**Background**

Histology laboratories stain tissue sections by moving a batch of microscope slides through a row of reagents: xylene, graded ethanol, stains and water. Moving slides singly takes time and gives uneven staining. We need a staining rack with its own jar and lid, so that one person can dip, carry and cover a whole batch. Laboratories will buy one set for each reagent.

**Goals**

- Carry 24 slides together, each 75 to 76 mm long, 25 to 26 mm wide and 1.0 to 1.2 mm thick. Seated slides must not touch one another.
- Work with a fill of 200 mL. With a full rack in the jar, it must cover at least 60 mm of each slide and stay at least 10 mm below the brim.
- Close over a full rack, to slow evaporation and keep out dust. A liquid-tight seal is not needed. The cover must come off with one hand.
- Let a gloved hand lift the rack by a grip that rises at least 20 mm above the slides.
- Stay down in water when the rack is empty or part full.

**Constraints**

- Closed size: at most 120 x 60 mm on the bench, so that ten stand in 600 mm, and at most 130 mm high, to fit under a shelf.
- Empty mass of the set: at most 130 g.
- The grip must bear a straight pull of 15 N, and a 2 g sideways flick of a full rack to shed drops.
- Reagents: water, ethanol, xylene and routine stains, at 4 to 85 °C. Cleaning is by brush, warm detergent and 70% ethanol.
- Volume: 50,000 sets a year.
- Factory cost: at most €2.50 a set, without tooling.

# The design

**Twenty-four slides in a 60 mm strip**

The bench width decides the layout. Slides laid on their long edges need at least 75 mm one way and, at about 3 mm a slide, 72 mm the other, so they are out. Two rows of upright slides side by side need two 26.5 mm slots, about 4.5 mm of rack walls, 2 mm of clearance and 3 mm of jar walls. That is 62.5 mm before any lid overhangs. One row of 24 upright slides fits, so the set becomes a long, narrow jar with an open rack inside.

I set the pitch at 3.2 mm. A 1.2 mm slide gets a slot 1.5 mm wide at the foot of the comb, widening to nearly 2 mm near the top because the mould core must draw. The ribs are then 1.7 mm thick at the foot and about 1.2 mm below their bevelled tops. A smaller pitch comes straight off that 1.2 mm. A larger one lengthens the jar and lowers the liquid.

The row is split into two bays of 12 by a central blade, which carries on upward as the handle. A separate wire bail would add a part, an assembly step and two crevices to clean. The blade costs one extra pitch of length. The rack comes to 88 x 34 mm.

**What survives xylene and still sinks**

Polystyrene dissolves in xylene. Polypropylene swells in it, and at about 0.9 g/cm³ an empty rack would float. Glass and steel would serve, but a glass jar breaks the 130 g limit and a steel rack needs many joints. Acetal bears water, ethanol and xylene, and at 1.41 g/cm³ it sinks. All three pieces are acetal. The price is its dislike of acids and bleach, which I come back to in the check.

At 50,000 sets a year and €2.50 each, injection moulding suits all three pieces. The cost aim also rules out fasteners, gaskets and any assembly beyond putting one piece in another. There are no bought parts.

**Getting a slide in and keeping it apart**

A slide enters from above between ribs whose tops and noses are bevelled 0.5 mm a side. Across its width it meets a funnel: 28.5 mm at the frame's mouth, 28 mm at the frame's lower edge, 28 mm again at the crests of the side rails, then a ramp down to 26.5 mm. The crests are no further out than the frame's lower edge, so the core can draw upward past both. The ribs reach in to a gap of 20.6 mm, so a 25 mm slide pushed against one side is still held at its other edge.

The slide stands on two bottom bars, 3.2 mm above the feet. A pointed tooth under each rib keeps its foot in place; the gap between teeth is 1.6 mm at their base. The first and last slots of each bay have a tooth on one side only, so a slide there can lean further. For 1.0 mm slides I work out about 0.3 mm between top edges there, and about 0.1 mm if both slides also lie against one rail and twist in their slots.

The sides under the combs, the upper windows, the end plates and the bottom are all open, so reagent passes through and drains out.

**A handle that fits under the lid**

The handle top is 107.5 mm above the feet. A 76 mm slide ends at 79.2 mm, so the grip rises 28 mm above it. Two opposed notches under the head give fingers a hold, and leave a neck 11 mm wide and 3 mm thick.

A full rack weighs 0.31 N plus 24 slides at 0.05 N, about 1.5 N. The 15 N pull puts 15 / 33 = 0.45 MPa on the neck. The flick is the real case. The load's centre is about 59 mm below the top of the notches, so 2 x 1.5 N x 59 mm = 177 N·mm. On a section modulus of 16 mm³ that gives about 11 MPa. The largest slides bring it to about 13 MPa, against a yield of about 60 MPa at room temperature. A neck 2 mm thick would reach nearly 30 MPa, which is about all that acetal bears straight from an 85 °C bath. The blade's draft thickens it to 3.7 mm at the frame, which also stiffens it.

A flat lid would need a jar deep enough to swallow the handle, and fingers would have to reach down inside it. I use a hollow lid instead. The jar stops at 96 mm and the handle's head stands 14 mm above the rim. The closed height adds up as 2.5 mm to the jar's floor, 107.5 mm of rack, 2.5 mm of air and 1.5 mm of crown: 114 mm.

**Jar and lid**

The jar is 91 x 37 mm inside at the floor, which leaves 1.5 mm on each side of the rack and about 1 mm at its corners, and it widens upward at about 1 degree so that it leaves its core. The mouth flares from 94 x 40 to 99 x 45 mm over the top 2.8 mm to lead the rack in. Walls are 1.5 mm.

For the liquid, 200 mL of reagent, 45 mL of glass and 21 mL of immersed rack make 266 mL. Over a mean area of 35.2 cm² that is about 75.5 mm deep.

The lid rests by its weight on the jar's rim. A skirt hangs outside the rim and a drip lip hangs inside it, so condensate falls back into the jar. A hot jar grows under a cold lid: at 85 °C the rim gains 0.36 mm a side along its length. The skirt's nibs therefore start with 0.5 mm of play. When both pieces are cold, the lip's rounded root meets the mouth's edge first, after about 0.3 mm.

**Three moulds**

The jar is parted at the rim's edge and fed through a sprue in the middle of the base, on a pad that stays clear of the bench inside a 1 mm foot ring. The lid uses a three-plate mould with a pin gate sunk in a dimple.

The rack is the hard one. Its core forms both bays, the slots and the teeth. Two side slides form the windows, the blade's faces under the combs, the rails' outsides and the handle's notches, and two end slides form the openings in the end plates. I would feed it through an edge gate at the foot of each end plate; the model leaves these gates out. One complex mould costs more than simple ones for several parts, but it removes assembly from 50,000 racks a year.

To assemble: stand the jar up, lower the rack in, lay the lid on, and bag the set.

**Check against the brief**

- Capacity: met, 24 slots.
- Slides apart: not yet shown. At nominal sizes seated slides of 1.0 to 1.2 mm clear each other, with about 0.1 mm left at the end slots in the worst pose. Moulding tolerances have to be worked out and the effect of moulding warp is to be tested; if they close that gap, these slots need a second tooth. Slides of 0.8 mm could touch there.
- Fill: met. About 72 mm of a 75 mm slide is covered, with 18 mm of freeboard, or 15 mm with the largest slides.
- Closing over a full rack: met. The gap over the handle is 2 mm at the gate well inside the crown.
- Dust: met, the lid covers the mouth and its skirt hangs 3.5 mm below the rim's top.
- Evaporation: to be tested. The lid does not seal a tipped jar.
- One-handed cover: met, 0.23 N and no latch.
- Grip height: met, 28 mm. The hold in wet gloves is to be tested.
- Staying down: met, by density.
- Closed size: met, 105 x 51 x 114 mm.
- Empty mass: met, 117 g.
- 15 N pull: met, 0.45 MPa. 2 g flick: met once at room temperature, as the notches' 0.8 mm corners can about double the neck's 13 MPa, to 26 MPa against 60 MPa. Fatigue from repeated flicks has still to be worked out; straight from an 85 °C bath acetal is much weaker, with a yield of only about 30 to 35 MPa against those 26 MPa. A break over a hot bath could cut or scald, so that case is to be tested before release, and the neck thickened if it falls short. The handle's sideways give, which I estimate at 0.2 mm per newton, is to be tested.
- Reagents: met for water, ethanol and xylene. Missed for some stains: below pH 4 only short dips with a rinse are allowed, and iodine and phenol are excluded. Before release all three pieces need a resin that bears these too; PPS does, and at 1.35 g/cm³ it still sinks, but its price, its brittleness in the handle and its mould shrinkage have to be worked out before the moulds are cut. This change is not in the model yet: it still has acetal pieces.
- Temperature: to be tested with hot reagent.
- Cleaning: acetal bears detergent and 70% ethanol. Whether a brush reaches into the 1.5 mm slots, and the 1.1 mm slits that core the corner posts, is to be tested. Bleach must never be used.
- Volume: moulding suits 50,000 a year, but the centre posts are 4.9 mm thick at their foot and set the rack's cooling time. One cavity running 2,000 hours a year has 144 s a rack; the cycle must be checked against that.
- Cost: not costed; the new resin, press time and packing have to be added up against €2.50 before release. Three one-shot mouldings, thin walls and no bought parts serve it.

Two more points stay open. Only gravity holds the slides, so a tipped rack drops them; the laboratories must be asked whether they need a retainer. A 26 mm slide let go out of square can catch on a rail's crest and must be set straight by hand, so the crest's lead-in needs reworking.

design.py (build123d, millimetres) builds the pieces and their assembly, and ends with product, the parts list, where each made piece names the folder of its shop programs. Its other words: bodies: what moves as one, the first standing still; joints: a tree, each at 0 in the pose drawn; after: joints that move first; loose: taken away before the rest moves; order: each copy with the way it comes from, and how far; show: about six seconds of the product at work; carries: the load of its use; yearly: how many are made in a year; spec: the ratings, loads, sizes and flows of such a product; turn: leaves its place by turning; fills: oil, gas, sand, potting or vacuum in a vessel, not drawn.

FILE: design.py
from math import cos, radians, sin, tan

from build123d import *


wall, blend = 1.5, 0.5  # wall of jar and lid, and their inside radii
corner, draft_angle = 4, 0.5
lean = tan(radians(draft_angle))

# Jar; the rim and the lid are sized outward from the top of its wall
jar_len, jar_wid, jar_high, reagent_ml = 97, 43, 96, 200
jar_taper = 1.5  # a side, from the rim to the base
rim_out, rim_high, rim_land, rim_corner, rim_round = 2.2, 2.3, 1.2, 3.5, 0.4
rim_blend = 1.3  # under the rim
flare_deep = 2.8
foot_high, foot_in, foot_wid, foot_draft = 1, 1.6, 0.9, 2  # ring under the base
floor_top = foot_high + wall
pad_d, pad_z = 5, 0.4  # gate pad under the floor
pit_d, drill_point = 2, 118  # left in the pad where the sprue is trimmed, short of the floor
pit_deep = pit_d / 2 / tan(radians(drill_point / 2))

# Lid
lid_high, brim_high, brim_out, brim_round = 21.5, 5, 4, 1
skirt_wall, skirt_taper = 1, 0.1
channel_deep = brim_high - wall
crown_in, crown_taper, crown_round = 0.2, 1.1, 1.8
lip_high, lip_land = 1.8, 0.7
nib_r, nib_tip_r, nib_pitch_x, nib_pitch_y = 0.6, 0.2, 64, 26
nib_play = 0.5  # a side, over the jar's rim, which grows 0.36 a side at 85 C
dimple_d, gate_d, well_d, well_high = 3, 1.3, 5, 0.5
dimple_deep, gate_high = 0.4, 0.1  # the pin gate tears off below the crown
lid_z = jar_high - channel_deep

# Rack; slide slot for ISO 8037-1 slides: 1.5 to 2.2 wide, 26.3 to 27.5 between bottoms
slots_a_bay, pitch = 12, 3.2
slot_wid, span, bay_len = 1.5, 26.5, 83.5  # at the combs' lower end; they widen upward by the draft
slit_wid, slit_len, slit_z = 1.1, 24, 31.5  # in the corner posts: wide enough for sound steel, too short to take a slide
# A funnel leads down to the rails: through the frame, past the open windows, and along a ramp from each rail's crest
mouth_wid, throat_wid = 28.5, 28
lead_in, lead_long = 0.5, 1.5  # bevels on the ribs' tops and noses
rack_len, rack_wid, frame_top = 88, 34, 60
ridge, bevel, frame_high = 0.4, 3, 5.5
comb_wid, leg_wid, nose_gap = 29, 21.5, 20.6  # the ribs reach in far enough to hold a 25 slide that lies against one side
rail_z, comb_bottom, leg_top = 34, 30.5, 27.5
window_round, window_draft, rib_bevel = 1.5, 2, 0.2
window_bottom, window_top = rail_z + bevel, frame_top - frame_high
swell_wid, swell_high, swell_z = 1.8, 9, 46
oval_wid, oval_bottom, oval_top, oval_draft, oval_round = 16.5, 6.5, 54, 8, 0.6
toe_len, toe_high, ankle_high, toe_round, ankle_round = 3, 3.5, 6, 2, 3
bar_bottom, bar_top, bar_wid, bar_taper = 0.7, 3.2, 2.6, 0.1
tooth_d, tooth_high, tooth_round = 1.6, 1.6, 0.15
handle_top, handle_wid, handle_root_wid = 107.5, 16, 19
handle_round, root_round, edge_round = 1.5, 1, 0.7
partition, neck_thick = 2.6, 3  # the blade under the combs, and between its notches
head_high, notch_high, notch_deep, notch_round, notch_taper = 6.5, 7, 2.5, 0.8, 0.1
eaves, notch_z = frame_top - bevel, handle_top - head_high - notch_high / 2
side, comb, leg, nose, mouth, throat = (width / 2 for width in (rack_wid, comb_wid, leg_wid, nose_gap, mouth_wid, throat_wid))
# The bevels of frame and rail run on between the ribs, to the throat and to the rail's crest, which lie in line for the core to draw
crest_z = rail_z + bevel * (side - throat) / (side - comb)
throat_z = eaves - (eaves - window_top) * (side - throat) / (side - comb)
rib_xs = [way * (i + 1.5) * pitch for way in (-1, 1) for i in range(slots_a_bay - 1)]
post_pitch = (slots_a_bay + 1) * pitch

jar_x, jar_y, jar_turn = -109, 11, 45

STANDING = (Align.CENTER, Align.CENTER, Align.MIN)


def outline(z, out, radius):
    """The jar's plan at height z, grown by out on each side."""
    with BuildSketch(Plane.XY.offset(z)) as plan:
        RectangleRounded(jar_len + 2 * out, jar_wid + 2 * out, radius)
    return plan.sketch


def mirrored(half):
    """A whole section from the points of its right half."""
    return [*half, *((-u, v) for u, v in reversed(half))]


def drafted(width, z):
    """Half of a room of the rack at height z, from its width at the combs' lower end."""
    return width / 2 + (z - comb_bottom) * lean


def bays(top):
    """The room between the end plates, up to top: drafted upward from the bars' tops, and downward beside the bars."""
    waist = drafted(bay_len, bar_top)
    return mirrored([(waist + bar_taper, 0), (waist, bar_top), (drafted(bay_len, top), top)])


def lower_window():
    """The opening under the front comb, widening outward."""
    with BuildPart() as window:
        with BuildSketch(Plane.XZ.offset(leg)) as opening:
            Polygon(*bays(comb_bottom), align=None)
            fillet(opening.vertices().group_by(Axis.Y)[-1], window_round)
        extrude(amount=side - leg, taper=-window_draft)
    return window.part


def upright(between):
    """A rib or post of the back comb, between two slots whose centres lie so far apart."""
    shoulder = drafted(nose_gap, eaves)
    peak = eaves + bevel * (comb - shoulder) / (mouth - shoulder)
    with BuildPart() as rib:
        with BuildSketch(Plane.YZ):
            Polygon((nose, comb_bottom), (span / 2, comb_bottom), (comb, rail_z), (comb, peak), (shoulder, eaves), align=None)
        extrude(amount=between / 2)
        with BuildSketch(Plane.XZ):
            Polygon(*mirrored([(between / 2 - drafted(slot_wid, z), z) for z in (comb_bottom, peak)]), align=None)
        extrude(amount=side, both=True, mode=Mode.INTERSECT)
        # Its sloping top and its nose are bevelled to lead a slide in, and its outer edge for the side slide
        flank = rib.faces().sort_by(Axis.X)[-1]
        chamfer([flank.edges().sort_by(Axis.Y)[0], flank.edges().sort_by(Axis.Z)[-1]], lead_long, lead_in, reference=flank)
        flank = rib.faces().sort_by(SortBy.AREA).filter_by(lambda face: face.normal_at().X > 0.99)[-1]
        chamfer(flank.edges().sort_by(Axis.Y)[-1], comb - throat, rib_bevel, reference=flank)
        mirror(about=Plane.YZ)
    return rib.part


def centre_blade():
    """The partition between the bays, which rises as the handle."""
    with BuildPart() as part:
        with BuildSketch(Plane.YZ) as face:
            Polygon(*mirrored([(leg, bar_bottom), (leg, comb_bottom), (span / 2, rail_z), (span / 2, eaves),
                               (handle_root_wid / 2, eaves), (handle_wid / 2, handle_top)]), align=None)
            fillet(face.vertices().group_by(Axis.Y)[-2].sort_by(Axis.X)[1:3], root_round)
            fillet(face.vertices().group_by(Axis.Y)[-1], handle_round)
        extrude(amount=pitch, both=True)
        with BuildSketch(Plane.XZ):
            Polygon(*mirrored([(neck_thick / 2 + (notch_z - z) * lean, z) for z in (0, handle_top)]), align=None)
        extrude(amount=side, both=True, mode=Mode.INTERSECT)
        fillet(part.edges().filter_by_position(Axis.Z, eaves, handle_top).filter_by(Axis.X, reverse=True), edge_round)
        # Under the combs it is thinned, with its draft toward the sides
        with BuildSketch(Plane.XZ):
            Polygon((partition / 2 - bar_taper, 0), (pitch, 0), (pitch, comb_bottom), (partition / 2, leg_top), (partition / 2, bar_top), align=None)
            mirror(about=Plane.YZ)
        extrude(amount=side, both=True, taper=-draft_angle, mode=Mode.SUBTRACT)
        # A notch in each edge
        with BuildSketch(Plane.YZ) as notches:
            with Locations((0, notch_z)), PolarLocations(handle_wid / 2, 2):
                Polygon((-notch_deep, -notch_high / 2 + notch_taper), (notch_deep, -notch_high / 2 - notch_taper),
                        (notch_deep, notch_high / 2 + notch_taper), (-notch_deep, notch_high / 2 - notch_taper), align=None)
            fillet(notches.vertices(), notch_round)
        extrude(amount=pitch, both=True, mode=Mode.SUBTRACT)
    return part.part


def make_jar():
    rim_z, base = jar_high - rim_high, -jar_taper
    with BuildPart() as jar:
        loft([outline(foot_high, base, corner), outline(rim_z - rim_blend, 0, corner), outline(rim_z, rim_blend, corner)], ruled=True)
        extrude(outline(rim_z, rim_out, rim_corner), rim_high, taper=2 * draft_angle)
        # Room for the reagent, flared at the mouth to lead the rack in
        loft([outline(floor_top, base - wall, corner - wall), outline(jar_high - flare_deep, -wall, corner - wall),
              outline(jar_high, rim_out - rim_land, rim_corner - rim_land)], ruled=True, mode=Mode.SUBTRACT)
        fillet(jar.edges().filter_by_position(Axis.Z, floor_top, floor_top), blend)
        fillet(jar.edges().filter_by_position(Axis.Z, foot_high, foot_high), wall)
        fillet(jar.faces().sort_by(Axis.Z)[-1].outer_wire().edges(), rim_round)
        # Foot ring, and the gate pad inside it
        extrude(outline(foot_high, base - foot_in, corner - foot_in), -foot_high, taper=foot_draft)
        extrude(outline(foot_high, base - foot_in - foot_wid, corner - foot_in - foot_wid), -foot_high, taper=-foot_draft, mode=Mode.SUBTRACT)
        fillet(jar.faces().filter_by_position(Axis.Z, foot_high, foot_high).sort_by(SortBy.AREA)[-1].edges(), blend)
        with Locations((0, 0, pad_z)):
            Cone(pad_d / 3, pad_d / 2, foot_high - pad_z, align=STANDING)
            Cone(pit_d / 2, 0, pit_deep, align=STANDING, mode=Mode.SUBTRACT)
    return jar.part


def make_lid():
    skirt_in, lip_in, lip_z = brim_out - skirt_wall, -crown_in - wall, channel_deep - lip_high
    ceiling = lid_high - wall
    with BuildPart() as lid:
        # Brim and crown
        loft([outline(0, brim_out, corner), outline(brim_high, brim_out - skirt_taper, corner)], ruled=True)
        fillet(lid.edges().group_by(Axis.Z)[-1], brim_round)
        loft([outline(brim_high, -crown_in, corner), outline(lid_high, -crown_in - crown_taper, corner)], ruled=True)
        fillet(lid.edges().group_by(Axis.Z)[-1], crown_round)
        fillet(lid.faces().filter_by_position(Axis.Z, brim_high, brim_high)[0].inner_wires()[0].edges(), blend)
        # Channel for the jar's rim, between the skirt and a drip lip that hangs in the flare
        loft([outline(0, skirt_in, corner - skirt_wall), outline(channel_deep, skirt_in - skirt_taper, corner - skirt_wall)], ruled=True, mode=Mode.SUBTRACT)
        loft([outline(lip_z, lip_in + lip_land, corner - lip_land), outline(channel_deep, lip_in + lip_land + wall, corner - lip_land)], ruled=True)
        fillet(lid.edges().filter_by_position(Axis.Z, channel_deep, channel_deep), blend)
        # Hollow that clears the rack's handle
        loft([outline(lip_z, lip_in, corner - wall), outline(ceiling, lip_in - crown_taper, corner - wall)], ruled=True, mode=Mode.SUBTRACT)
        fillet(lid.edges().filter_by_position(Axis.Z, ceiling, ceiling), blend)
        # Nibs centre the lid on the rim; they run out into the skirt, so that the lid cannot perch on them
        nib_out = 2 * (rim_out + nib_play + nib_r)
        for x_pitch, y_pitch in ((jar_len + nib_out, nib_pitch_y), (nib_pitch_x, jar_wid + nib_out)):
            with GridLocations(x_pitch, y_pitch, 2, 2):
                Cone(nib_tip_r, nib_r, channel_deep, align=STANDING)
        # Gate mark, sunk in a dimple, and the gate well under it
        with Locations((0, 0, lid_high - dimple_deep)):
            Cone(dimple_d / 2 - dimple_deep, dimple_d / 2, dimple_deep, align=STANDING, mode=Mode.SUBTRACT)
            Cylinder(gate_d / 2, gate_high, align=STANDING)
        with Locations((0, 0, ceiling - well_high / 2)):
            Cone(well_d / 4, well_d / 2, well_high)
    return lid.part


def make_rack():
    toe, window, rib, post = side - toe_len, lower_window(), upright(pitch), upright(2 * pitch)
    with BuildPart() as swelling:
        with BuildSketch(Plane.XZ.offset(-throat)):
            with BuildLine():
                SagittaArc((0, swell_z - swell_high / 2), (0, swell_z + swell_high / 2), swell_wid / 2)
                mirror(about=Plane.YZ)
            make_face()
        extrude(amount=throat - comb, taper=window_draft)
    with BuildPart() as tooth:
        with BuildSketch(Plane.XZ) as section:
            Polygon((-tooth_d / 2, 0), (tooth_d / 2, 0), (0, tooth_high), align=None)
            fillet(section.vertices().sort_by(Axis.Y)[-1], tooth_round)
            split(bisect_by=Plane.YZ)
        revolve()
    with BuildPart() as rack:
        # End view: feet, legs, side rails and the bevelled top frame
        with BuildSketch(Plane.YZ) as end:
            Polygon(*mirrored([(toe - bar_bottom, bar_bottom), (toe, 0), (side, 0), (side, toe_high), (leg, ankle_high), (leg, leg_top), (side, rail_z),
                               (comb, window_bottom), (comb, window_top), (side, eaves), (mouth + ridge, frame_top)]), align=None)
            fillet(end.vertices().filter_by_position(Axis.Y, toe_high, toe_high), toe_round)
            fillet(end.vertices().filter_by_position(Axis.Y, ankle_high, ankle_high), ankle_round)
        extrude(amount=rack_len / 2, both=True)
        # Room for the slides and the upper windows: the frame flares to its mouth, and a ramp leads in from each rail's crest
        with BuildPart(mode=Mode.SUBTRACT):
            with BuildSketch(Plane.YZ):
                Polygon(*mirrored([(leg, 0), (leg, comb_bottom), (span / 2, comb_bottom), (drafted(span, rail_z), rail_z), (throat, crest_z), (comb, window_bottom),
                                   (side, swell_z), (comb, window_top), (throat, throat_z), (mouth, frame_top)]), align=None)
            extrude(amount=rack_len / 2, both=True)
            with BuildSketch(Plane.XZ):
                Polygon(*bays(frame_top), align=None)
            extrude(amount=side, both=True, mode=Mode.INTERSECT)
        # Combs: ribs with a swelling on their outer edge, and three posts
        with BuildPart():
            with Locations([(x, 0) for x in rib_xs]):
                add(rib + swelling.part)
            with GridLocations(post_pitch, 0, 3, 1):
                add(post)
            mirror(about=Plane.XZ)
        # Slits core out the corner posts, next to the end plates
        with BuildSketch(Plane.XY.offset(slit_z)):
            with GridLocations(2 * drafted(bay_len, slit_z) - slit_wid, 0, 2, 1):
                Rectangle(slit_wid, slit_len)
        extrude(amount=frame_top - slit_z, taper=-draft_angle, mode=Mode.SUBTRACT)
        # Front view: the frame's bevelled ends
        with BuildSketch(Plane.XZ):
            Polygon(*mirrored([(rack_len / 2, 0), (rack_len / 2, eaves), (drafted(bay_len, frame_top) + ridge, frame_top)]), align=None)
        extrude(amount=side, both=True, mode=Mode.INTERSECT)
        add(centre_blade())
        # Lower windows
        with PolarLocations(0, 2):
            add(window, mode=Mode.SUBTRACT)
        # Openings in the end plates
        with BuildSketch(Plane.YZ.offset(rack_len / 2)):
            with Locations((0, (oval_bottom + oval_top) / 2)):
                SlotOverall(oval_top - oval_bottom, oval_wid, rotation=90)
        right = extrude(amount=drafted(bay_len, 0) - rack_len / 2, taper=oval_draft, mode=Mode.SUBTRACT)
        mirror(right, about=Plane.YZ, mode=Mode.SUBTRACT)
        ends = rack.faces().filter_by(Plane.YZ).sort_by(Axis.X)
        fillet(ends[0].inner_wires().edges() + ends[-1].inner_wires().edges(), oval_round)
        # Bottom bars that the slides stand on, with a pointed tooth under each rib
        with BuildSketch(Plane.YZ):
            Polygon((leg - bar_wid + bar_taper, bar_bottom), (leg, bar_bottom), (leg, bar_top), (leg - bar_wid, bar_top), align=None)
            mirror(about=Plane.YZ)
        extrude(amount=rack_len / 2, both=True)
        with Locations([(x, way * (leg - bar_wid / 2), bar_top) for x in rib_xs for way in (-1, 1)]):
            add(tooth.part)
    return rack.part


if __name__ == "__main__":
    assembly = Compound(children=[
        Location((jar_x, jar_y, 0), (0, 0, jar_turn)) * make_jar(),  # Jar-1
        Location((jar_x, jar_y, lid_z), (0, 0, jar_turn)) * make_lid(),  # Lid-1
        Location((0, 0, 0)) * make_rack(),  # Rack-1
    ])

# The hand's ways: the rack swings about the one upright line that brings it square over the jar, and the lid is turned over behind the jar
reach = 1 / (2 * tan(radians(jar_turn / 2)))
rack_pole = [jar_x / 2 - reach * jar_y, jar_y / 2 + reach * jar_x, 0]
along = [cos(radians(jar_turn)), sin(radians(jar_turn)), 0]
closed_high, lid_aside = lid_z + lid_high, 45
lid_pole = [jar_x - lid_aside * along[1], jar_y + lid_aside * along[0], closed_high / 2]
rack_lift, lid_lift, dip, slide_lift = 110, 25, 30, frame_top - bar_top
head, crown = [0, 0, handle_top - head_high / 2], [jar_x, jar_y, closed_high - lid_high / 3]
lid_n, rack_n, slide_n = 0.23, 0.31, 0.05  # weights
slides_n = 2 * slots_a_bay * slide_n
full_n = rack_n + slides_n
# The hand's pull on the full rack at each height in the jar, eased by its buoyancy in a watery reagent
buoyancy = {floor_top: 0.65, dip: 0.32, 40: 0.17, 60: 0, rack_lift: 0}
rising = [[z, round(full_n - up, 2)] for z, up in buoyancy.items()]
by_crown = {"joint": "lid.slide", "grip": "Lid-1", "at": crown, "hold": "Jar-1", "by": [["Lid-1", "Jar-1"]], "source": "worked"}
by_head = {"joint": "rack.slide", "grip": "Rack-1", "at": head, "by": ["weight of 24 glass slides"], "source": "worked"}
in_jar = {**by_head, "after": {"rack.turn": jar_turn}, "hold": "Jar-1", "by": [*by_head["by"], "buoyancy of the reagent"]}
in_slot = {"mate": "slide", "hold": "Rack-1", "at": [pitch, 0, frame_top], "by": [], "source": "worked"}
lid_off = {**by_crown, "from": 0, "to": lid_lift, "curve": [[0, lid_n], [lid_lift, lid_n]]}

grey = {"material": "acetal (POM)", "finish": "#646c76 plastic"}
product = {
    "name": "24-slide staining rack with jar and lid",
    "yearly": 50000,
    "pieces": {"Jar": {"folder": "jar", **grey}, "Lid": {"folder": "lid", **grey}, "Rack": {"folder": "rack", **grey}},
    "bodies": {"jar": ["Jar-1"], "lid": ["Lid-1"], "rack": ["Rack-1"]},
    # Lid and rack are free pieces with no pivot or guide: these joints are one way that a hand carries them
    # The rack's slide starts on the bench; in the jar it ends on the floor, at floor_top
    "joints": [
        {"name": "lid", "type": "turn-slide", "on": "jar", "moves": "lid", "at": lid_pole, "axis": [0, 0, 1], "about": along, "loose": True,
         "range": {"slide": [0, lid_lift], "turn": [-180, 0]}, "after": {"lid.slide": lid_lift}},
        {"name": "rack", "type": "turn-slide", "on": "jar", "moves": "rack", "at": rack_pole, "axis": [0, 0, 1], "loose": True,
         "range": {"slide": [0, rack_lift], "turn": [0, jar_turn]}, "after": {"lid.slide": lid_lift, "lid.turn": -180, "rack.slide": rack_lift}},
    ],
    "order": [{"put": ["Jar-1"]}, {"put": ["Lid-1"], "from": [0, 0, 1], "travel": lid_lift}, {"put": ["Rack-1"], "from": [0, 0, 1], "travel": rack_lift}],
    "show": [{"move": {"lid.slide": lid_lift}, "seconds": 0.5}, {"move": {"lid.turn": -180, "rack.slide": rack_lift}, "seconds": 1},
             {"move": {"lid.slide": 0, "rack.turn": jar_turn}, "seconds": 1}, {"move": {"rack.slide": floor_top}, "seconds": 1},
             {"move": {"rack.slide": dip}, "seconds": 0.4}, {"move": {"rack.slide": floor_top, "lid.slide": lid_lift}, "seconds": 0.4},
             {"move": {"lid.turn": 0}, "seconds": 1}, {"move": {"lid.slide": 0}, "seconds": 0.5}],
    "carries": [{"on": ["Rack-1"], "newtons": slides_n}],
    "fills": [{"in": "Jar-1", "of": "water", "litres": reagent_ml / 1000}],
    "spec": {
        "size": [None, None, closed_high], "grams": 117 + reagent_ml,  # the empty set, and its fill
        "mates": [["Rack-1", "slide slot"]],
        # Acetal is cleaned with detergent or ethanol; it takes no bleach, phenol or iodine, and acids under pH 4 only as a short dip
        "wetted": ["Jar-1", "Rack-1", "Lid-1"], "meets": ["water", "ethanol", "xylene"], "range_c": [4, 85],
        # A pull on the handle, and a flick of 2 g across it that sheds the drops from a full rack
        "loads": [{"on": "Rack-1", "newtons": 15, "way": [0, 0, 1], "at": head}, {"on": "Rack-1", "newtons": 3, "way": [1, 0, 0], "at": head}],
        "acts": [
            {"act": "load slide", **in_slot, "from": slide_lift, "to": 0, "curve": [[slide_lift, -slide_n], [0, -slide_n]]},
            {"act": "lift lid", **lid_off},
            {"act": "lift rack", **by_head, "from": 0, "to": rack_lift, "curve": [[0, full_n], [rack_lift, full_n]]},
            # The hand goes on bearing the full rack's weight, which acts across this level way
            {"act": "carry rack over jar", **by_head, "joint": "rack.turn", "from": 0, "to": jar_turn, "curve": [[0, 0], [jar_turn, 0]]},
            {"act": "lower rack into jar", **in_jar, "from": rack_lift, "to": floor_top, "curve": [[z, -pull] for z, pull in reversed(rising)]},
            {"act": "dip rack", **in_jar, "from": floor_top, "to": dip, "curve": rising[:2]},
            {"act": "put lid on", **by_crown, "from": lid_lift, "to": 0, "curve": [[lid_lift, -lid_n], [0, -lid_n]]},
            {"act": "lift lid again", **lid_off},
            {"act": "withdraw rack", **in_jar, "from": floor_top, "to": rack_lift, "curve": rising},
            {"act": "unload slide", **in_slot, "from": 0, "to": slide_lift, "curve": [[0, slide_n], [slide_lift, slide_n]]},
        ],
    },
}
